**Three-phase detuned harmonic reactor for capacitor banks**

**Who and why**
- Panel builders fit power factor capacitors in plants full of drives. Without a reactor in series, the capacitors resonate with the supply and fail.
- One reactor serves one capacitor step.

**Electrical duty**
- Capacitor: 40 kvar at 525 V, three-phase. Mains: 400 V, 50 Hz.
- Detuning: 14 %, inductance within 5 % in each phase.
- 44 A rated, 1.17 times that without end. Inductance must hold up to 1.6 times rated for short overloads.
- Loss at 44 A: at most 250 W.
- Still air up to 45 °C.
- Overheating must drop out the step's contactor, whose coil circuit is 230 V. It must not trip at 1.17 times rated.

**Fit**
- At most 340 mm wide, 250 mm deep, 330 mm high, and 45 kg.
- Stands on the cabinet's plate, on four M12 screws at 175 x 138 mm.
- Six main connections for cable lugs on M8 bolts, all reached from the front.
- One earth connection for an M6 ring terminal.
- Hoisted into place by hooks; the lifting points bear twice its weight.

**Safety**
- Lives in a locked cabinet, so it needs no enclosure.
- Tested to IEC 60076-6, with 3 kV to earth.
- Bare main connections at least 20 mm from earthed metal.
- Under 0.1 ohm from the earth connection to every part of the outer frame.

**Making and money**
- 2,000 a year.
- Factory cost: at most 230 euros.
- We are a choke and transformer winder. There is money for one complex tool only.
- Skilled winders are scarce, so we want no winding variants within a unit.

**Design reasoning**

**What 14 % asks of the iron**

The capacitor's reactance is 525² / 40,000 = 6.89 ohm a phase. Fourteen per cent of that is 0.965 ohm, or 3.07 mH at 50 Hz. The branch then resonates at 50 / √0.14 = 134 Hz, safely under the third harmonic. Each phase drops only 42 V at 44 A, so this is a problem of current, flux and heat more than of voltage.

Three single-phase chokes would be simple to wind. But each needs its own return path for the flux. Even with windows of 20 mm, just enough for a winding, each core is 140 mm wide, so a row takes 420 mm against the 340 allowed. In all, they also take about 14 kg more steel. On one three-limb core the three fluxes cancel in the yokes, so I take that: limbs 50 mm wide at a pitch of 100, with 180 mm between the yokes.

I settle on 52 turns and a limb section of 50 x 81.3 mm. Peak flux density at rated current is 3.07 mH x 62.2 A / (52 x 4,065 mm²) = 0.90 T, and 1.45 T at 1.6 times. The tightest place is the yoke at its middle bolt hole, where 36.5 x 82 mm of steel carries 0.87 of a limb's flux: about 1.7 T at 1.6 times. Grain-oriented steel can carry that, provided the grain follows the flux. So I build the core from rectangles cropped out of 50 mm strip, long way along the flux in limbs and yokes alike. One-piece E sheets would run across the grain in either the limbs or the yoke.

**The gap, in four slices**

The inductance lives in the air gaps. With 5.2 mm in each limb, µ0 x 52² x 4,065 / 5.2 gives 2.66 mH, and I allow 15 % more for fringing. A single 5.2 mm gap would throw its fringe field about as far as it is long, and the winding starts only some 3 mm from the limb's side. Four gaps of 1.3 mm keep the fringe mostly out of the wire.

Each gap is a 1.2 mm glass laminate spacer and two glue lines of 0.05. A tenth of a millimetre on every gap moves the inductance by about 7 %, more than the 5 % allowed. So the top spacers go in last, and are picked on test.

**Aluminium, and three coils alike**

The cost aim decides the conductor. Flat aluminium wire of 12.5 x 2.65 mm has a section of 32.6 mm² and runs at 1.35 A/mm². The three coils weigh about 4.6 kg. Copper of the same resistance would weigh twice that, at a much higher price per kilogram. It would make a slimmer coil, which the width limit doesn't ask for.

The wire lies in five layers: four of 10.5 turns and one of 10. An odd number of layers puts the start at the top and the finish at the bottom, so their lugs sit well apart in front. All three coils and bobbins are identical, which suits the winders.

The bobbin is where I spend the one complex tool: an injection mould with slides, for 6,000 pieces a year in glass-filled, flame-retardant polyamide. Its flanges are slotted for air and leave 3 mm between phases.

Aluminium can't be bolted reliably to copper, so I buy bimetal lugs. The lead enters the aluminium barrel by 17 mm and is TIG welded at the mouth; the copper palm has an 8.4 mm hole. Red sleeves mark the upper lugs and blue the lower. They cover the barrel and the seam between the metals.

**Holding the yokes without a shorted turn**

The gap faces attract each other with up to 1.3 kN a limb at rated current, 100 times a second. The stack must stay tight, and it must also hang from its top. Rods between the coils would need the flanges some 12 mm apart, which lengthens both yokes by about 18 mm. I put flat tie bars inside the bobbins instead, front and rear of each limb, sunk 2 mm into the yokes so that the clamps lie flat.

The bars must be non-magnetic. Two mild steel bars of 60 mm² would saturate and carry about 0.24 mWb past the gaps, about 6.5 % of the limb's 3.7 mWb, in a share that changes with current. Stainless 304 avoids that. But it grows more than core steel: 60 K warmer, a bar gains about 0.05 mm on the stack, while 1 kN, its share of the pressing, stretches it by only 0.02. Whether varnish and glue then keep the stack tight has to be worked out before release.

Three M10 bolts squeeze each yoke between 3 mm steel plates. At 25 Nm each bolt pulls about 12.5 kN. Bare bolts joined by the plates would form turns around part of the flux. So each runs in a glass-epoxy tube, with a fibre washer under its head, and only the nut end touches the frame. That leaves the front frame unearthed. A thin galvanised channel, clamped behind both feet, joins front to rear *under* the yoke, where it links no flux. An M6 stud on the rear foot earths the whole frame; the tie bars carry the earth on to the upper plates.

The upper plates each run out into one slotted lifting ear, front right and rear left, so that one part serves both sides and the load hangs balanced. The feet are bent outward, with 14 x 25 mm slots. At this volume plates, feet and channel are laser cut, and the feet and channel then bent, which needs no tools of their own.

**Heat**

The middle coil has a warm neighbour on each side, so the thermal switch is taped to its front. I estimate its surface at 102 °C at rated current and 122 °C at 1.17 times, in air at 45 °C. A bought switch that opens at 135 °C sits above both. Its leads go to a two-pole block on the front clamp, for the contactor's 230 V coil circuit; the switch is rated 250 V, 2.5 A.

That switch lets the coil's face reach 135 °C, 5 K past the end of class B. With bobbins of plain polyamide 6 and spacers of G10, which belong to that class, an overheated unit could ruin its insulation to earth before the contactor drops out. So the bobbins are of heat-stabilised PA66 and the spacers of G11, both fit for class F, which ends at 155 °C. They cost somewhat more.

**Order of assembly**

Wind the bobbins, bring out the leads, weld the lugs, tape on the switch. Set the bottom yoke and tie bars in the earth channel between the feet and bolt up. Glue up spacers and blocks, slide on the wound bobbins, then add the top spacers, yoke and clamps. Press with 6 kN, measure each phase, tighten. Impregnate and bake with the contact faces masked, then shrink the sleeves and fit the block and earth nut.

**Check against the brief**

- Detuning within 5 %: to be tested, phase by phase.
- Inductance at 1.6 times rated: to be tested; flux densities as above.
- Loss: to be tested. The windings take about 117 W hot, and I estimate 190 W in all.
- Continuous 1.17 times without a trip, and a trip on overheating: to be tested in a heat run. The margin is only some 13 K, less the switch's tolerance, usually 5 K. If that proves too little, the switch must open higher or the coil run cooler.
- Size: met, 300 x 218 x 288 mm over ears, lugs and feet, against 340 x 250 x 330.
- Mass: met, 39 kg against 45.
- Fixing, M8 and M6 connections, front access: met, with slots at 175 x 138 mm, six 8.4 mm lug holes in front and one M6 stud.
- Lifting at twice the weight: met by calculation. With 400 N straight up on an ear, the 7.5 x 3 mm strip over its slot sees about 53 MPa. A tie bar's web sees about 42 MPa, press load included. The steels yield at about 235 and 205 MPa.
- Bare connections to earthed metal: met, about 50 mm against 20.
- IEC 60076-6 and 3 kV: to be tested. The bobbin's wall thins to about 1.5 mm near its ends.
- Earth path under 0.1 ohm: to be tested.
- One complex tool, no winding variants: met. The tool is the bobbin's mould; core sheets and tie bars need only simple dies.
- 230 euros: not costed, so open until parts and labour are priced. Aluminium wire, plain core rectangles and untooled sheet parts serve it.

Besides the tie bars' growth, two weak spots stay open. The free leads are soft aluminium and bend under about 10 N at the lug, so the fitter needs two spanners and a supported cable; the buyer must agree to that, or the lugs need a support. The glued limb blocks are not bonded to earth; whether they may float or need bonding strips must be settled before the 3 kV test. A failed unit is changed whole.

design.py (build123d, millimetres) builds the pieces and their assembly, and ends with product, the parts list, where each made piece names the folder of its shop programs. Its other words: bodies: what moves as one, the first standing still; joins: how the copies of a body hold; flexible: thin and springy; order: each copy with the way it comes from, and how far; stands: false if it is held, hung or bolted down; mounted: what a wall, door or bench holds; part_of: the larger machine; in_place: wound, tied or threaded where it sits; yearly: how many are made in a year; spec: the ratings, loads, sizes and flows of such a product; tools: tool points with their payload; harnesses: wires and cables with their ends, holds and runs, cut to length.

FILE: design.py
"""Three-phase detuned reactor: 3.07 mH, 44 A, 14 %, for a 40 kvar, 525 V capacitor on 400 V mains."""
from math import radians, tan

from build123d import *


VOLTS, AMPS, HZ = 525, 44, 50  # rated like its 6.89 ohm capacitor; on 400 V mains the step draws 39 A, the capacitor sees 465 V, and they resonate at 134 Hz

# Core
LIMB = 50  # width of a limb, height of a yoke
STACK, SHEET_T = 82, 0.35
PITCH = 100
WINDOW_H = 180
CORE_L = 2 * PITCH + LIMB
CORE_Z = 8
BLOCKS, SPACER_T, GLUE_T = 3, 1.2, 0.05  # four gaps a limb set the inductance; the top spacers are picked on test
GAP = SPACER_T + 2 * GLUE_T
BLOCK_D = STACK - 2 * SHEET_T  # passes between the tie bars
BLOCK_H = (WINDOW_H - (BLOCKS + 1) * GAP) / BLOCKS
LIMB_X = (-PITCH, 0, PITCH)
WINDOW_Z = CORE_Z + LIMB
BOLT_SPAN = WINDOW_H + LIMB
LOW_Z = CORE_Z + LIMB / 2
HIGH_Z = LOW_Z + BOLT_SPAN

# Frame
PLATE_T = 3
TIE_W, TIE_T, TIE_R = 30, 2, 3  # tie bars link the yokes inside the bobbins
TIE_L = BOLT_SPAN + TIE_W
RECESS_W = TIE_W + 1  # the yokes' outer sheets are notched for the tie bars, so that the clamps lie flat
PLATE_Y = STACK / 2 + TIE_T
FACE_Y = PLATE_Y + PLATE_T
STRAP_L, STRAP_H, STRAP_T, STRAP_R = 240, 49, 0.5, 1  # earth strap from foot to foot
FOOT_Y = PLATE_Y + STRAP_T
FOOT_FACE_Y = FOOT_Y + PLATE_T
EAR, EAR_SLOT_W, EAR_SLOT_L = 25, 15, 35
EAR_SLOT_X = CORE_L / 2 + 11
FOOT_W, FOOT_R = 43, 4
FIX_W, FIX_L = 14, 25  # slots for M12 fixing screws with ISO 7089 washers; M8 and M10 need ISO 7093
FIX_X, FIX_Y = 87.5, 25.5
EARTH_D, EARTH_L, EARTH_X = 6, 20, 50  # M6 weld stud (ISO 13918 PT) on the rear foot

# Clamp bolts, M10: insulated at the head, so that they make no shorted turn, and earthed at the nut
BOLT_D, BOLT_L, BOLT_HOLE = 10, 120, 13.5
TUBE_D, TUBE_WALL, TUBE_L = 13, 1.25, 2 * FACE_Y - 0.5  # keeps the bolt off the sheets
FIBRE_D, FIBRE_BORE, FIBRE_T = 22, 10.5, 1.5  # red glass-fibre laminate, class F: 73 MPa at the bolts' 25 Nm
WASHER_T, SPRING_T, EARTH_WASHER_T = 2, 2.2, 1.6

# Bobbin
DRAFT = 0.6
BOBBIN_H = WINDOW_H - 0.5
BOBBIN_Z = WINDOW_Z + BOBBIN_H / 2
BORE_W, BORE_D, BORE_R = LIMB + 1, 2 * PLATE_Y + 1, 3.5  # at the waist
FORMER_W, FORMER_D, FORMER_R, ROOT_R = 56.5, 92, 5.5, 1  # the tube under the winding
FLANGE_W, FLANGE_D, FLANGE_T, FLANGE_R = 97, 134, 2.2, 8
COLLAR_H, COLLAR_T, COLLAR_TOP = 11, 2.2, 74
FLANGE_Z = BOBBIN_H / 2 - COLLAR_H
ROOM_Z = FLANGE_Z - FLANGE_T - FLANGE_D / 2 * tan(radians(DRAFT))
RIB_T, RIB_L, RIB_X = 2, 19, (-33, -26, 26, 33)
NOTCH_W, NOTCH_L, NOTCH_X = 3, 6, (-20, -9, 9, 20)
VENT_W, VENT_L, VENT_X, VENT_Y = 4.5, 24, 40, 17
ENTRY_W, ENTRY_D = 16, 4.6

# Coil: enamelled flat aluminium wire; 10 turns lie in the outer layer, and 10.5, close wound, in each of four more
TURNS, LAYERS, WIRE_W, WIRE_T, WIRE_R = 52, 5, 12.5, 2.65, 0.8
TURN_PITCH, LAYER_T = 13.5, 3  # a layer is the wire, 0.15 of enamel and 0.13 of aramid paper
BUILD = LAYERS * LAYER_T
GROOVE_W, GROOVE_DEPTH = 2.4, 1.6  # between the rounded edges of two turns
COIL_W, COIL_D, COIL_R = FORMER_W + 2 * BUILD, FORMER_D + 2 * BUILD, FORMER_R + BUILD
LEAD_R = 6
START_Y, START_Z = FORMER_D / 2 + 1.5 * LAYER_T, 88  # the start's fold lies in the step where the second layer ends
FINISH_Z = TURN_PITCH / 2 - ROOM_Z
FLAT_Y, DROOP_L, DROOP = 71, 8, 8
SLEEVE_T, SLEEVE_Y, TAPE_T = 0.7, 67.5, 0.2
LOOP_W, TAIL_L = 4, 4 * TURN_PITCH  # a loop of tape ties the last turn down; its tail lies under the turns before

# Bimetal lug for an M8 bolt: a copper palm, sold friction-welded to a flat aluminium barrel
BARREL_W, BARREL_T, BARREL_L, SOCKET_L, SOCKET_PLAY = 16, 6.5, 21, 17, 0.1  # under the sleeve
PALM_W, PALM_T, PALM_L, PALM_R, NECK_L = 18, 3, 20, 4, 11
LUG_HOLE, HOLE_END = 8.4, 9
LUG_L = BARREL_L + NECK_L + PALM_L

# Thermal switch and its terminal block. In air at 45 C the middle coil reaches about 102 C at 44 A, and 122 C at 1.17 times that
SWITCH_L, SWITCH_H, SWITCH_T, SWITCH_X = 28, 18, 4, 13
SWITCH_Y = -(COIL_D + SWITCH_T) / 2 - TAPE_T
BAND_H, BAND_TOP, BAND_RISE = 40, 218, 5
TERMINAL_X, POLE_PITCH, POLE_L, POLE_H, TOWER_H, WIRE_H = 50, 13.5, 25, 19, 25, 8.5
POLE_W, TOWER_D, INSERT_D, INSERT_L = POLE_PITCH - 0.8, 10.6, 6.4, POLE_L - 4
SEAT_H, FIXING_D = 17.5, 3  # one M3 screw between the poles, which ends short of the yoke
PEG_D, PEG_L, PEG_Y, PEG_HOLE = 4, 2.5, 9.5, 4.3  # stops the block from turning

UP = (Align.CENTER, Align.CENTER, Align.MIN)
DOWN = (Align.CENTER, Align.CENTER, Align.MAX)
# Where the two flat leads end, and their lugs' mouths; z runs along the lead
START = Location((0, -FLAT_Y, START_Z), (90, 0, 0))
FINISH = Location((0, -FLAT_Y, FINISH_Z), (90, 0, -90))
START_LUG = Location(START.position, (90 + DROOP, 0, 0)) * Pos(0, 0, DROOP_L)
FINISH_LUG = Location(FINISH.position, (90 + DROOP, 0, -90)) * Pos(0, 0, DROOP_L)


def make_yoke():
    with BuildPart() as yoke:
        with BuildSketch(Plane.XZ):
            Rectangle(CORE_L, LIMB)
            with Locations([(x, 0) for x in LIMB_X]):
                Circle(BOLT_HOLE / 2, mode=Mode.SUBTRACT)
        extrude(amount=PLATE_Y, both=True)
        with GridLocations(PITCH, STACK + TIE_T, len(LIMB_X), 2), Locations((0, 0, -RECESS_W / 2)):
            Box(RECESS_W, TIE_T, LIMB, align=UP, mode=Mode.SUBTRACT)
    return yoke.part


def make_limb_block():
    with BuildPart() as block:
        Box(LIMB, BLOCK_D, BLOCK_H, align=UP)
    return block.part


def make_gap_spacer():
    with BuildPart() as spacer:
        Box(LIMB, BLOCK_D, SPACER_T, align=UP)
    return spacer.part


def make_tie_bar():
    with BuildPart() as bar:
        with BuildSketch():
            RectangleRounded(TIE_W, TIE_L, TIE_R)
            with GridLocations(0, BOLT_SPAN, 1, 2):
                Circle(BOLT_HOLE / 2, mode=Mode.SUBTRACT)
        extrude(amount=TIE_T)
    return bar.part


def make_top_clamp():
    with BuildPart() as clamp:
        with BuildSketch():
            with Locations((EAR / 2, 0)):
                Rectangle(CORE_L + EAR, LIMB)
            with Locations([(x, 0) for x in LIMB_X]):
                Circle(BOLT_HOLE / 2, mode=Mode.SUBTRACT)
            with Locations((EAR_SLOT_X, 0)):  # lifting ear
                SlotOverall(EAR_SLOT_L, EAR_SLOT_W, rotation=90, mode=Mode.SUBTRACT)
            with Locations((TERMINAL_X, 0)):  # M3 for the terminal block
                Circle(FIXING_D / 2, mode=Mode.SUBTRACT)
            with Locations((TERMINAL_X, PEG_Y)):
                Circle(PEG_HOLE / 2, mode=Mode.SUBTRACT)
        extrude(amount=PLATE_T)
    return clamp.part


def make_foot():
    with BuildPart() as foot:
        with BuildSketch(Plane.YZ) as angle:
            Rectangle(FOOT_W, PLATE_T, align=(Align.MAX, Align.MIN))
            Rectangle(PLATE_T, WINDOW_Z, align=(Align.MAX, Align.MIN))
            fillet(angle.vertices().sort_by_distance((-PLATE_T, PLATE_T))[0], FOOT_R)
            fillet(angle.vertices().sort_by_distance((0, 0))[0], FOOT_R + PLATE_T)
        extrude(amount=CORE_L / 2, both=True)
        with BuildSketch(Plane.XZ):
            with Locations([(x, LOW_Z) for x in LIMB_X]):
                Circle(BOLT_HOLE / 2)
        extrude(amount=PLATE_T, mode=Mode.SUBTRACT)
        with BuildSketch():
            with Locations((-FIX_X, -FIX_Y), (FIX_X, -FIX_Y)):
                SlotOverall(FIX_L, FIX_W, rotation=90)
        extrude(amount=PLATE_T, mode=Mode.SUBTRACT)
    return foot.part


def make_earth_strap():
    """A thin channel that the lower bolts clamp behind both feet. It passes under the yoke, and so links no flux."""
    with BuildPart() as strap:
        for wall, mode in ((STRAP_T, Mode.ADD), (0, Mode.SUBTRACT)):
            with BuildSketch(Plane.YZ) as channel:
                with Locations((0, -wall)):
                    Rectangle(2 * (PLATE_Y + wall), STRAP_H + wall, align=(Align.CENTER, Align.MIN))
                fillet(channel.vertices().group_by(Axis.Y)[0], STRAP_R + wall)
            extrude(amount=STRAP_L / 2, both=True, mode=mode)
        with BuildSketch(Plane.XZ):
            with Locations([(x, STRAP_R + LIMB / 2) for x in LIMB_X]):
                Circle(BOLT_HOLE / 2)
        extrude(amount=FOOT_Y, both=True, mode=Mode.SUBTRACT)
    return strap.part


def make_bobbin():
    slope = tan(radians(DRAFT))
    collar_y = BORE_D / 2 + FLANGE_Z * slope + COLLAR_T / 2
    with BuildPart() as bobbin:
        with BuildSketch(Plane.YZ):  # flange, thinner toward its front and rear rims
            rim = FLANGE_Z - FLANGE_T
            Polygon((0, ROOM_Z), (FLANGE_D / 2, rim), (FLANGE_D / 2, FLANGE_Z), (-FLANGE_D / 2, FLANGE_Z), (-FLANGE_D / 2, rim), align=None)
        extrude(amount=FLANGE_W / 2, both=True)
        fillet(bobbin.edges().filter_by(Axis.Z), FLANGE_R)
        with BuildSketch() as former:  # its sides are crowned for draft
            x, y = FORMER_W / 2 - FORMER_D / 2 * slope, FORMER_D / 2
            Polygon((FORMER_W / 2, 0), (x, y), (-x, y), (-FORMER_W / 2, 0), (-x, -y), (x, -y), align=None)
            fillet(former.vertices().filter_by(lambda v: abs(v.Y) > 1), FORMER_R)
        extrude(amount=FLANGE_Z)
        fillet(bobbin.edges(Select.NEW).filter_by_position(Axis.Z, ROOM_Z - 0.1, rim), ROOT_R)
        with BuildSketch():
            RectangleRounded(BORE_W, BORE_D, BORE_R)
        extrude(amount=FLANGE_Z, taper=-DRAFT, mode=Mode.SUBTRACT)
        for side in (-1, 1):
            with BuildSketch(Plane((0, side * collar_y, FLANGE_Z))):  # collar: stands on the foot, and ends just under the clamp
                Rectangle(FLANGE_W - 2, COLLAR_T)
            with BuildSketch(Plane((0, side * collar_y, BOBBIN_H / 2))):
                Rectangle(COLLAR_TOP, COLLAR_T - 0.4)
            loft()
            for x in RIB_X:
                with BuildSketch(Plane((x, side * (collar_y + RIB_L / 2), FLANGE_Z))):
                    Rectangle(RIB_T, RIB_L)
                with BuildSketch(Plane((x, side * (collar_y + 1), BOBBIN_H / 2 - 0.5))):
                    Rectangle(RIB_T - 0.4, 2)
                loft()
        with BuildSketch(Plane.XY.offset(ROOM_Z)):
            with GridLocations(2 * VENT_X, 2 * VENT_Y, 2, 2):
                SlotOverall(VENT_L, VENT_W, rotation=90)
            with GridLocations(0, 2 * START_Y, 1, 2):  # for the start lead
                RectangleRounded(ENTRY_W, ENTRY_D, 1)
            with Locations([(x, side * FLANGE_D / 2) for x in NOTCH_X for side in (-1, 1)]):
                SlotOverall(2 * NOTCH_L, NOTCH_W, rotation=90)
        extrude(amount=FLANGE_Z - ROOM_Z, mode=Mode.SUBTRACT)
        mirror(about=Plane.XY)
    return bobbin.part


def one_turn(*corners):
    """A section (depth under the coil's face, height), swept once round the coil from its finish and rising by one pitch."""
    x, y = COIL_W / 2 - COIL_R, COIL_D / 2 - COIL_R
    face = Face(Wire.make_polygon([(-LEAD_R, depth - COIL_D / 2, z - ROOM_Z) for depth, z in corners]))
    at, solids = Vector(-LEAD_R, -y), []
    for to in map(Vector, [(-x, -y), (-x, y), (x, y), (x, -y), (-LEAD_R, -y)]):
        if solids:
            corner = Axis(at, (0, 0, -1))
            solids.append(Solid.revolve(face, 90, corner))
            face = face.rotate(corner, 90)
        step = to - at + Vector(0, 0, (to - at).length * TURN_PITCH / (4 * x + 4 * y))
        solids.append(Solid.extrude(face, step))
        face, at = face.translate(step), to
    return solids


def section(w, h, r):
    with BuildSketch() as outline:
        RectangleRounded(w, h, min(r, h / 2 - 0.01))
    return outline.sketch


def wire_section(grow=0):
    return section(WIRE_W + 2 * grow, WIRE_T + 2 * grow, WIRE_R + grow)


def lug_section(flat, grow=0):
    """The neck's section, from the barrel (0) to the palm (1), which is flush with the barrel's underside."""
    w, h = BARREL_W + flat * (PALM_W - BARREL_W), BARREL_T + flat * (PALM_T - BARREL_T)
    return Pos(0, (h - BARREL_T) / 2, flat * NECK_L) * section(w + 2 * grow, h + 2 * grow, (1 - flat) * (BARREL_T / 2 + grow) + 0.05)


def start_lead(grow=0):
    """The first turn's end: up through the flange, then forward."""
    with BuildPart() as lead:
        with BuildLine():
            FilletPolyline(START.position, (0, -START_Y, START_Z), (0, -START_Y, ROOM_Z), radius=LEAD_R)
        sweep(START * wire_section(grow))
    return lead.part


def finish_lead(grow=0):
    """The last turn's end, bent forward."""
    y = WIRE_T / 2 - COIL_D / 2
    with BuildPart() as lead:
        with BuildLine():
            straight = Line(FINISH.position, (0, y - LEAD_R, FINISH_Z))
            bend = TangentArc(straight @ 1, (-LEAD_R, y, FINISH_Z), tangent=straight % 1)
            Line(bend @ 1, (-LEAD_R - LOOP_W, y, FINISH_Z))
        sweep(FINISH * wire_section(grow))
    return lead.part


def tape_tail():
    with BuildPart() as tail:
        with Locations((-LEAD_R, WIRE_T - COIL_D / 2, FINISH_Z)):
            Box(LOOP_W, TAPE_T, TAIL_L, align=(Align.MAX, Align.MIN, Align.MIN))
    return tail.part


def make_coil():
    groove = one_turn((GROOVE_DEPTH, 0), (-GROOVE_DEPTH, GROOVE_W), (-GROOVE_DEPTH, -GROOVE_W))
    with BuildPart() as coil:  # the five layers as one body
        with BuildSketch():
            RectangleRounded(COIL_W, COIL_D, COIL_R)
            RectangleRounded(FORMER_W, FORMER_D, FORMER_R, mode=Mode.SUBTRACT)
        extrude(amount=ROOM_Z, both=True)
        chamfer([edge for end in coil.faces().filter_by(Plane.XY) for edge in end.inner_wires()[0].edges()], ROOT_R)
        add(one_turn((BUILD + 1, 0), (-1, 0), (-1, -2 * TURN_PITCH), (BUILD + 1, -2 * TURN_PITCH)), mode=Mode.SUBTRACT)  # under the last turn
        with Locations([(0, 0, k * TURN_PITCH) for k in range(1, int(2 * ROOM_Z / TURN_PITCH) + 1)]):
            add(groove, mode=Mode.SUBTRACT)
        with Locations((-LEAD_R, -COIL_D / 2, FINISH_Z)):  # room for the tape's loop
            Box(LOOP_W, 2 * (WIRE_T + TAPE_T), TURN_PITCH, align=(Align.MAX, Align.CENTER, Align.CENTER), mode=Mode.SUBTRACT)
        add(tape_tail(), mode=Mode.SUBTRACT)
        add([start_lead(), finish_lead()])
        for end, mouth in ((START, START_LUG), (FINISH, FINISH_LUG)):
            loft([end * wire_section(), mouth * wire_section()])
            extrude(mouth * wire_section(), amount=SOCKET_L)
    return coil.part


def make_lug_barrel():
    with BuildPart() as barrel:
        extrude(lug_section(0), amount=BARREL_L)
        extrude(wire_section(SOCKET_PLAY), amount=SOCKET_L, mode=Mode.SUBTRACT)
    return barrel.part


def make_lug():
    with BuildPart() as lug:
        root, palm = Pos(0, 0, BARREL_L) * lug_section(0), Pos(0, 0, BARREL_L) * lug_section(1)
        loft([root, palm])
        extrude(palm, amount=PALM_L)
        with BuildSketch(Plane.XZ):  # the palm's corners and bolt hole
            with Locations((0, LUG_L)):
                Rectangle(2 * PALM_W, 2 * PALM_R)
            with Locations((0, LUG_L - PALM_L / 2)):
                RectangleRounded(PALM_W + 0.02, PALM_L, PALM_R, mode=Mode.SUBTRACT)
            with Locations((0, LUG_L - HOLE_END)):
                Circle(LUG_HOLE / 2)
        extrude(amount=BARREL_T, mode=Mode.SUBTRACT)
    return lug.part


def make_sleeve(end, mouth, lead, begin):
    """Heat-shrink tube as shrunk over a lead, its lug's barrel and the seam between aluminium and copper."""
    neck = mouth * Pos(0, 0, BARREL_L)
    with BuildPart() as sleeve:
        for grow, mode in ((SLEEVE_T, Mode.ADD), (0, Mode.SUBTRACT)):
            barrel = lug_section(0, grow)
            loft([end * wire_section(grow), mouth * barrel, neck * barrel, neck * lug_section(0.6, grow)], ruled=True, mode=mode)
            add(lead(grow), mode=mode)
        split(bisect_by=begin)
    return sleeve.part


def make_lead_tape():
    """Tape from under the outer layer, round the last turn and its bend, up to the sleeve."""
    with BuildPart() as tape:
        add([finish_lead(TAPE_T), tape_tail()])
        add(finish_lead(), mode=Mode.SUBTRACT)
        split(bisect_by=Plane.XZ.offset(SLEEVE_Y), keep=Keep.BOTTOM)
    return tape.part


def make_switch():
    with BuildPart() as switch:
        with BuildSketch():
            SlotOverall(SWITCH_L, SWITCH_T)
        extrude(amount=-SWITCH_H)
    return switch.part


def make_switch_tape():
    """Two turns of film round the middle coil: the first insulates the switch from the winding, the second is drawn taut over it."""
    def turn(grow):
        return section(COIL_W + 2 * grow, COIL_D + 2 * grow, COIL_R + grow)

    def taut(grow):
        with BuildSketch() as hull:
            add(turn(TAPE_T / 2 + grow))
            with Locations((SWITCH_X, SWITCH_Y)):
                SlotOverall(SWITCH_L + 2 * grow, SWITCH_T + 2 * grow)
            make_hull(mode=Mode.REPLACE)
        return hull.sketch
    first, second = turn(TAPE_T) - turn(0), taut(TAPE_T) - taut(0)
    with BuildPart() as tape:
        extrude(Pos(0, 0, BAND_RISE) * first, amount=BAND_H, dir=(0, 0, -1))
        extrude(second, amount=BAND_H, dir=(0, 0, -1))
    return tape.part


def make_block_housing():
    with BuildPart() as housing:
        Box(POLE_PITCH + POLE_W, POLE_L, WIRE_H, align=UP)
        with GridLocations(POLE_PITCH, 0, 2, 1):
            Box(POLE_W, POLE_L, POLE_H, align=UP)
        Cylinder(4, SEAT_H, align=UP)
        with Locations((0, PEG_Y)):
            Cylinder(PEG_D / 2, PEG_L, align=DOWN)
        with GridLocations(POLE_PITCH, POLE_PITCH, 2, 2):
            Cylinder(TOWER_D / 2, TOWER_H, align=UP)
        with Locations((0, 0, WIRE_H)):
            with GridLocations(POLE_PITCH, POLE_PITCH, 2, 2):
                Cylinder(2.9, TOWER_H, align=UP, mode=Mode.SUBTRACT)
            with GridLocations(POLE_PITCH, 0, 2, 1):
                Cylinder(2.6, POLE_L, rotation=(90, 0, 0), mode=Mode.SUBTRACT)
                Cylinder(INSERT_D / 2, INSERT_L, rotation=(90, 0, 0), mode=Mode.SUBTRACT)
        with Locations((0, 0, TOWER_H)):
            CounterBoreHole(1.7, 3.1, TOWER_H - SEAT_H)
    return housing.part


def make_block_clamps():
    """The block's two brass tubes, each with two slotted screws."""
    with BuildPart() as clamps:
        with Locations((0, 0, WIRE_H)), GridLocations(POLE_PITCH, 0, 2, 1):
            Cylinder(INSERT_D / 2, INSERT_L, rotation=(90, 0, 0))
            Cylinder(1.9, POLE_L, rotation=(90, 0, 0), mode=Mode.SUBTRACT)
        with Locations((0, 0, POLE_H)), GridLocations(POLE_PITCH, POLE_PITCH, 2, 2):
            Cylinder(1.5, POLE_H - WIRE_H + 1, align=DOWN)
            Cylinder(2.7, 2.2, align=DOWN)
            Box(6, 0.8, 1, align=DOWN, mode=Mode.SUBTRACT)
    return clamps.part


def make_ring(outside, bore, length):
    """A washer or tube."""
    with BuildPart() as ring:
        with BuildSketch():
            Circle(outside / 2)
            Circle(bore / 2, mode=Mode.SUBTRACT)
        extrude(amount=length)
    return ring.part


def make_bolt_tube():
    return make_ring(TUBE_D, TUBE_D - 2 * TUBE_WALL, TUBE_L)


def make_fibre_washer():
    return make_ring(FIBRE_D, FIBRE_BORE, FIBRE_T)


def make_spring_washer(outside, bore, thickness):
    with BuildPart() as washer:  # DIN 127 B, pressed flat
        add(make_ring(outside, bore, thickness))
        with Locations(Location((outside / 2, 0, thickness / 2), (30, 0, 0))):
            Box(outside / 2, 0.5, 4 * thickness, mode=Mode.SUBTRACT)
    return washer.part


def make_hexagon(flats, height, bore=0):
    """A chamfered nut or bolt head."""
    with BuildPart() as hexagon:
        Cylinder(0.6 * flats, height, align=UP)
        chamfer(hexagon.edges().filter_by(GeomType.CIRCLE), 0.1 * flats)
        with BuildSketch():
            RegularPolygon(flats / 2, 6, major_radius=False)
        extrude(amount=height, mode=Mode.INTERSECT)
        if bore:
            Hole(bore / 2)
    return hexagon.part


def make_bolt():
    with BuildPart() as bolt:
        add(make_hexagon(16, 6.4))
        Cylinder(BOLT_D / 2, BOLT_L, align=DOWN)
    return bolt.part


def make_block_screw():
    with BuildPart() as screw:
        Cylinder(2.8, 2.4, align=UP)
        fillet(screw.edges().sort_by(Axis.Z)[-1], 1.2)
        Cylinder(FIXING_D / 2, 20, align=DOWN)
        with Locations((0, 0, 2.4)), PolarLocations(0, 2, angular_range=180):
            Box(3, 0.7, 1.4, align=DOWN, mode=Mode.SUBTRACT)
    return screw.part


def make_earth_stud():
    with BuildPart() as stud:
        Cylinder(3.75, 1, align=UP)  # weld flange
        Cylinder(EARTH_D / 2, EARTH_L, align=UP)
    return stud.part


def front(x, y, z):
    """A place y in front of the core's middle plane, its z pointing outward."""
    return Location((x, -y, z), (90, 0, 0))


def rear(x, y, z):
    return Rot(0, 0, 180) * front(x, y, z)


BOLTS = [(x, y, z) for y, z in ((FOOT_FACE_Y, LOW_Z), (FACE_Y, HIGH_Z)) for x in LIMB_X]
COILS = [Pos(x, 0, BOBBIN_Z) for x in LIMB_X]
TERMINAL = front(TERMINAL_X, FACE_Y, HIGH_Z)
EARTH = rear(EARTH_X, FOOT_FACE_Y, LOW_Z)

if __name__ == "__main__":
    yoke, block, spacer, tie_bar, clamp = make_yoke(), make_limb_block(), make_gap_spacer(), make_tie_bar(), make_top_clamp()
    foot, bobbin, coil, lug, barrel, lead_tape = make_foot(), make_bobbin(), make_coil(), make_lug(), make_lug_barrel(), make_lead_tape()
    red = make_sleeve(START, START_LUG, start_lead, Plane.XY.offset(FLANGE_Z))
    blue = make_sleeve(FINISH, FINISH_LUG, finish_lead, Plane.XZ.offset(SLEEVE_Y))
    bolt, nut, tube, fibre = make_bolt(), make_hexagon(16, 8.4, BOLT_D), make_bolt_tube(), make_fibre_washer()
    washer, spring_washer = make_ring(20, 10.5, WASHER_T), make_spring_washer(18.1, 11.1, SPRING_T)
    assembly = Compound(children=[
        *[Location((0, 0, z), (turn, 0, 0)) * yoke for z, turn in ((LOW_Z, 0), (HIGH_Z, 180))],  # Yoke
        *[Pos(x, 0, WINDOW_Z + GAP + k * (BLOCK_H + GAP)) * block for k in range(BLOCKS) for x in LIMB_X],  # Limb block
        *[Pos(x, 0, WINDOW_Z + GLUE_T + k * (BLOCK_H + GAP)) * spacer for k in range(BLOCKS + 1) for x in LIMB_X],  # Gap spacer
        *[side(x, STACK / 2, LOW_Z + BOLT_SPAN / 2) * tie_bar for side in (front, rear) for x in LIMB_X],  # Tie bar
        *[side(0, PLATE_Y, HIGH_Z) * clamp for side in (front, rear)],  # Top clamp
        Pos(0, -FOOT_Y, 0) * foot,  # Front foot-1
        Location((0, FOOT_Y, 0), (0, 0, 180)) * foot,  # Rear foot-1
        Pos(0, 0, CORE_Z - STRAP_R) * make_earth_strap(),  # Earth strap-1
        *[place * bobbin for place in COILS],  # Bobbin
        *[place * coil for place in COILS],  # Coil
        *[place * mouth * lug for mouth in (START_LUG, FINISH_LUG) for place in COILS],  # Lug
        *[place * mouth * barrel for mouth in (START_LUG, FINISH_LUG) for place in COILS],  # Lug barrel
        *[place * red for place in COILS],  # Red sleeve
        *[place * blue for place in COILS],  # Blue sleeve
        *[place * lead_tape for place in COILS],  # Lead tape
        *[front(x, -TUBE_L / 2, z) * tube for x, _, z in BOLTS],  # Bolt tube
        *[front(x, y, z) * fibre for x, y, z in BOLTS],  # Fibre washer
        *[side(x, y + under, z) * washer for side, under in ((front, FIBRE_T), (rear, 0)) for x, y, z in BOLTS],  # Washer
        *[front(x, y + FIBRE_T + WASHER_T, z) * spring_washer for x, y, z in BOLTS],  # Spring washer
        *[front(x, y + FIBRE_T + WASHER_T + SPRING_T, z) * bolt for x, y, z in BOLTS],  # Bolt
        *[rear(x, y + WASHER_T, z) * nut for x, y, z in BOLTS],  # Nut
        Pos(SWITCH_X, SWITCH_Y, BAND_TOP) * make_switch(),  # Thermal switch-1
        Pos(0, 0, BAND_TOP) * make_switch_tape(),  # Switch tape-1
        TERMINAL * make_block_housing(),  # Terminal block-1
        TERMINAL * make_block_clamps(),  # Terminal clamps-1
        TERMINAL * Pos(0, 0, SEAT_H) * make_block_screw(),  # Block screw-1
        EARTH * make_earth_stud(),  # Earth stud-1
        EARTH * make_ring(16, 8.4, EARTH_WASHER_T),  # Earth seat washer-1
        EARTH * Pos(0, 0, EARTH_WASHER_T) * make_ring(12, 6.4, EARTH_WASHER_T),  # Earth washer-1
        EARTH * Pos(0, 0, 2 * EARTH_WASHER_T) * make_spring_washer(11.8, 6.8, EARTH_WASHER_T),  # Earth spring washer-1
        EARTH * Pos(0, 0, 3 * EARTH_WASHER_T) * make_hexagon(10, 5.2, EARTH_D),  # Earth nut-1
    ])


def copies(name, first, last=None):
    return [f"{name}-{n}" for n in range(first, (last or first) + 1)]


def put(names, way, travel):
    return {"put": names, "from": way, "travel": travel}


ABOVE, AHEAD, BEHIND = [0, 0, 1], [0, -1, 0], [0, 1, 0]
ALONG_LUG = list(Plane(START_LUG).z_dir)


def bolt_up(n):
    """A row of three insulated bolts, from the n-th on."""
    return [put(copies("Bolt tube", n, n + 2), AHEAD, 100),
            *[put(copies(name, n, n + 2), AHEAD, 20) for name in ("Fibre washer", "Washer", "Spring washer")],
            put(copies("Bolt", n, n + 2), AHEAD, 140),
            put(copies("Washer", n + 6, n + 8), BEHIND, 30),
            put(copies("Nut", n, n + 2), BEHIND, 30)]


def wind_up(n):
    """One phase, finished at the winder; the middle one takes the switch."""
    switch = [put(["Thermal switch-1"], AHEAD, 70), {"put": ["Switch tape-1"], "in_place": "wound"}]
    return {"group": f"phase {n}", "steps": [
        {"put": [f"Bobbin-{n}"]},
        {"put": [f"Coil-{n}"], "in_place": "wound"},
        {"put": [f"Lead tape-{n}"], "in_place": "wound"},
        *[put([f"Lug barrel-{k}", f"Lug-{k}"], ALONG_LUG, 25) for k in (n, n + 3)],
        *(switch if n == 2 else [])]}


def switch_lead(n, x, length, curl):
    """One of the switch's two leads, curled on its way to pole n of the block."""
    pole = [TERMINAL_X + (n - 1.5) * POLE_PITCH, -FACE_Y - WIRE_H, HIGH_Z - INSERT_L / 2]
    return {"name": f"Switch lead {n}", "after": "Block screw-1",
            "ends": {"switch": {"on": "Thermal switch-1", "by": "lead", "at": [x, SWITCH_Y, BAND_TOP], "out": [1, -1, 1]},
                     "block": {"on": "Terminal clamps-1", "by": "ferrule", "at": pole, "out": [0, 0, -1]}},
            "runs": [{"via": ["switch", length, *curl, "block"], "dressed": True}],
            "wires": [[f"TS{n}", "switch.1", "block.1", "0.5 mm2 black silicone 600 V", 2.5]]}


BLOCK_UNIT = "screw terminal block, 2 poles, pitch 13.5, with locating peg, 450 V, 20 A"
LUG_UNIT = "Al/Cu bimetal lug 35 mm2, M8, friction-welded, flat barrel for rectangular wire, tinned palm"
PHASES = (1, 2, 3)

product = {
    "name": "Three-phase detuned reactor, 14 %, for a 40 kvar, 525 V capacitor on 400 V mains",
    "yearly": 2000,
    "pieces": {
        "Yoke": {"folder": "yoke", "material": "grain-oriented electrical steel", "finish": "#5a5a62 varnish"},
        "Limb block": {"folder": "limb_block", "material": "grain-oriented electrical steel", "finish": "#2e2e32 varnish"},
        "Gap spacer": {"folder": "gap_spacer", "material": "G11 GRP laminate", "finish": "#a39a68 plastic"},  # class F
        "Tie bar": {"folder": "tie_bar", "material": "stainless steel 304", "finish": "stainless steel"},
        "Top clamp": {"folder": "top_clamp", "material": "mild steel S235", "finish": "zinc steel"},
        "Front foot": {"folder": "front_foot", "material": "mild steel S235", "finish": "zinc steel"},
        "Rear foot": {"folder": "rear_foot", "material": "mild steel S235", "finish": "zinc steel"},
        "Earth strap": {"folder": "earth_strap", "material": "galvanised steel DX51D", "finish": "zinc steel"},
        "Bobbin": {"folder": "bobbin", "material": "PA66-GF30 V0, heat-stabilised", "finish": "#e9d69c plastic"},  # class F
        "Coil": {"folder": "coil", "material": "aluminium winding", "finish": "#352a32 varnish"},
        "Bolt tube": {"folder": "bolt_tube", "material": "filament-wound GRP", "finish": "#a39a68 plastic"},
        "Fibre washer": {"folder": "fibre_washer", "material": "GPO-3 laminate", "finish": "#7d3530 plastic"},
        "Lug": {"bought": LUG_UNIT, "material": "copper ETP", "finish": "tin", "grams": 15},
        "Lug barrel": {"bought": LUG_UNIT, "material": "aluminium 1350", "finish": "aluminium", "grams": 4},
        "Red sleeve": {"bought": "heat-shrink tube 19/6, red, 600 V", "material": "polyolefin", "finish": "#ee4458 plastic", "grams": 1.5, "flexible": True},
        "Blue sleeve": {"bought": "heat-shrink tube 19/6, blue, 600 V", "material": "polyolefin", "finish": "#0a68c4 plastic", "grams": 1, "flexible": True},
        "Lead tape": {"bought": "glass cloth adhesive tape, class F", "material": "glass cloth", "finish": "#d9a93f plastic", "grams": 0.3, "flexible": True},
        "Switch tape": {"bought": "polyimide adhesive tape 40 mm", "material": "polyimide film", "finish": "clear #d2b050 plastic", "grams": 4, "flexible": True},
        "Thermal switch": {"bought": "bimetal thermal switch with leads, sleeved, opens at 135 C, 250 V 2.5 A", "material": "steel in polyester", "finish": "#d8c8a8 plastic", "grams": 4},
        "Terminal block": {"bought": BLOCK_UNIT, "material": "pa6", "finish": "#fb7a45 plastic", "grams": 11},
        "Terminal clamps": {"bought": BLOCK_UNIT, "material": "brass", "finish": "brass", "grams": 10},
        "Block screw": {"bought": "ISO7045 M3x20"},
        "Bolt": {"bought": "ISO4017 M10x120"},
        "Nut": {"bought": "ISO4032 M10"},
        "Washer": {"bought": "ISO7089 M10"},
        "Spring washer": {"bought": "spring lock washer M10, DIN 127 B, 10.2 x 18.1 x 2.2", "material": "zinc steel", "finish": "zinc steel", "grams": 2.6},
        "Earth stud": {"bought": "weld stud M6 x 20, ISO 13918 PT, steel 4.8, copper plated", "material": "mild steel S235", "finish": "zinc steel", "grams": 3.7,
                       "threads": [{"male": True, "d": EARTH_D, "pitch": 1, "from": [0, 0, 2], "to": [0, 0, EARTH_L]}]},
        "Earth seat washer": {"bought": "ISO7089 M8"},  # clears the weld flange, so that the earth lug bears on the foot
        "Earth washer": {"bought": "ISO7089 M6"},
        "Earth spring washer": {"bought": "spring lock washer M6, DIN 127 B, 6.1 x 11.8 x 1.6", "material": "zinc steel", "finish": "zinc steel", "grams": 0.9},
        "Earth nut": {"bought": "ISO4032 M6"},
    },
    "bodies": {"reactor": []},
    "joins": [
        *[[f"Gap spacer-{n + up}", f"Limb block-{n}", "glue"] for n in range(1, 3 * BLOCKS + 1) for up in (0, 3)],
        *[[f"Gap spacer-{n + up}", yoke, "glue"] for n in PHASES for up, yoke in ((0, "Yoke-1"), (3 * BLOCKS, "Yoke-2"))],
        *[[f"Bobbin-{n}", other, "glue"] for n in PHASES for other in (f"Coil-{n}", "Front foot-1", "Rear foot-1")],  # baked varnish, which also locks the nuts
        *[[f"Lug barrel-{n + low}", f"Coil-{n}", "weld"] for n in PHASES for low in (0, 3)],  # TIG, aluminium to aluminium, round the mouth on the stripped wire
        *[[f"Lead tape-{n}", f"Coil-{n}", "glue"] for n in PHASES],
        ["Switch tape-1", "Coil-2", "glue"],
        ["Thermal switch-1", "Switch tape-1", "glue"],
        ["Block screw-1", "Top clamp-1", "glue"],  # thread locker
        ["Earth stud-1", "Rear foot-1", "weld"],  # stud weld, before the foot is plated
    ],
    "order": [
        {"put": ["Rear foot-1"]},
        put(["Earth stud-1"], BEHIND, 30),
        put(["Earth strap-1"], AHEAD, 20),
        put(["Yoke-1"], ABOVE, 60),  # in one recess of each yoke the sheet is scraped bare, which earths it once
        put(copies("Tie bar", 1, 6), ABOVE, 60),
        put(["Front foot-1"], AHEAD, 20),
        *bolt_up(1),
        *[put(copies(name, n, n + 2), ABOVE, 230) for n in range(1, 3 * BLOCKS, 3) for name in ("Gap spacer", "Limb block")],
        *[wind_up(n) for n in PHASES],
        *[put([f"@phase {n}"], ABOVE, 230) for n in PHASES],
        put(copies("Gap spacer", 3 * BLOCKS + 1, 3 * BLOCKS + 3), ABOVE, 60),
        put(["Yoke-2"], ABOVE, 60),
        put(copies("Top clamp", 1, 2), ABOVE, 60),
        *bolt_up(4),  # tightened in a press that holds 6 kN on the top yoke: friction then keeps the tie bars taut and the gaps shut
        # The whole unit is impregnated and baked here, lugs, fixing faces and earth stud masked; core and coils list that coat singly
        {"put": copies("Red sleeve", 1, 3) + copies("Blue sleeve", 1, 3), "in_place": "threaded"},  # slid over the lugs and shrunk tight by heat
        put(["Terminal block-1", "Terminal clamps-1"], AHEAD, 30),
        put(["Block screw-1"], AHEAD, 30),
        *[put([name], BEHIND, 30) for name in ("Earth seat washer-1", "Earth washer-1", "Earth spring washer-1", "Earth nut-1")],
    ],
    "harnesses": [
        switch_lead(1, 19, 90, [[26, -71, 221.5], [37, -77, 222], [46, -77, 231], [38, -75, 241], [29, -72, 236], [33, -65, 230], [41, -58, 234]]),
        switch_lead(2, 24, 86, [[31, -68, 220.5], [42, -70, 221], [53, -70, 226], [59, -69, 235], [53, -66, 242], [46, -64, 237], [50, -60, 230.5], [56, -56, 235]]),
    ],
    "spec": {"volts": VOLTS, "amps": AMPS, "hz": HZ, "ka": 1.1, "watts_lost": 190, "cooling": "AN", "ip": 0, "grams": 39400,
             "mates": [*[[name, "lug M8"] for name in copies("Lug", 1, 6)],
                       ["Earth stud-1", "stud M6", (EARTH * Pos(0, 0, EARTH_WASHER_T)).position, BEHIND],  # the lug lies on the seat washer
                       ["Front foot-1", "fixing slots for M12"], ["Rear foot-1", "fixing slots for M12"]],
             "swap": {"pull": ABOVE, "grip": "Top clamp-1", "release": "four fixing screws", "live": False, "tools": True},
             "loads": [{"on": f"Top clamp-{n}", "newtons": 400, "way": ABOVE, "at": side(EAR_SLOT_X, FACE_Y, HIGH_Z + EAR_SLOT_L / 2).position}
                       for n, side in ((1, front), (2, rear))]},  # twice its weight on the lifting ears
    "stands": False,  # bolted to the cabinet plate
    "mounted": ["Front foot-1", "Rear foot-1"],
    "part_of": "power factor capacitor bank",
}
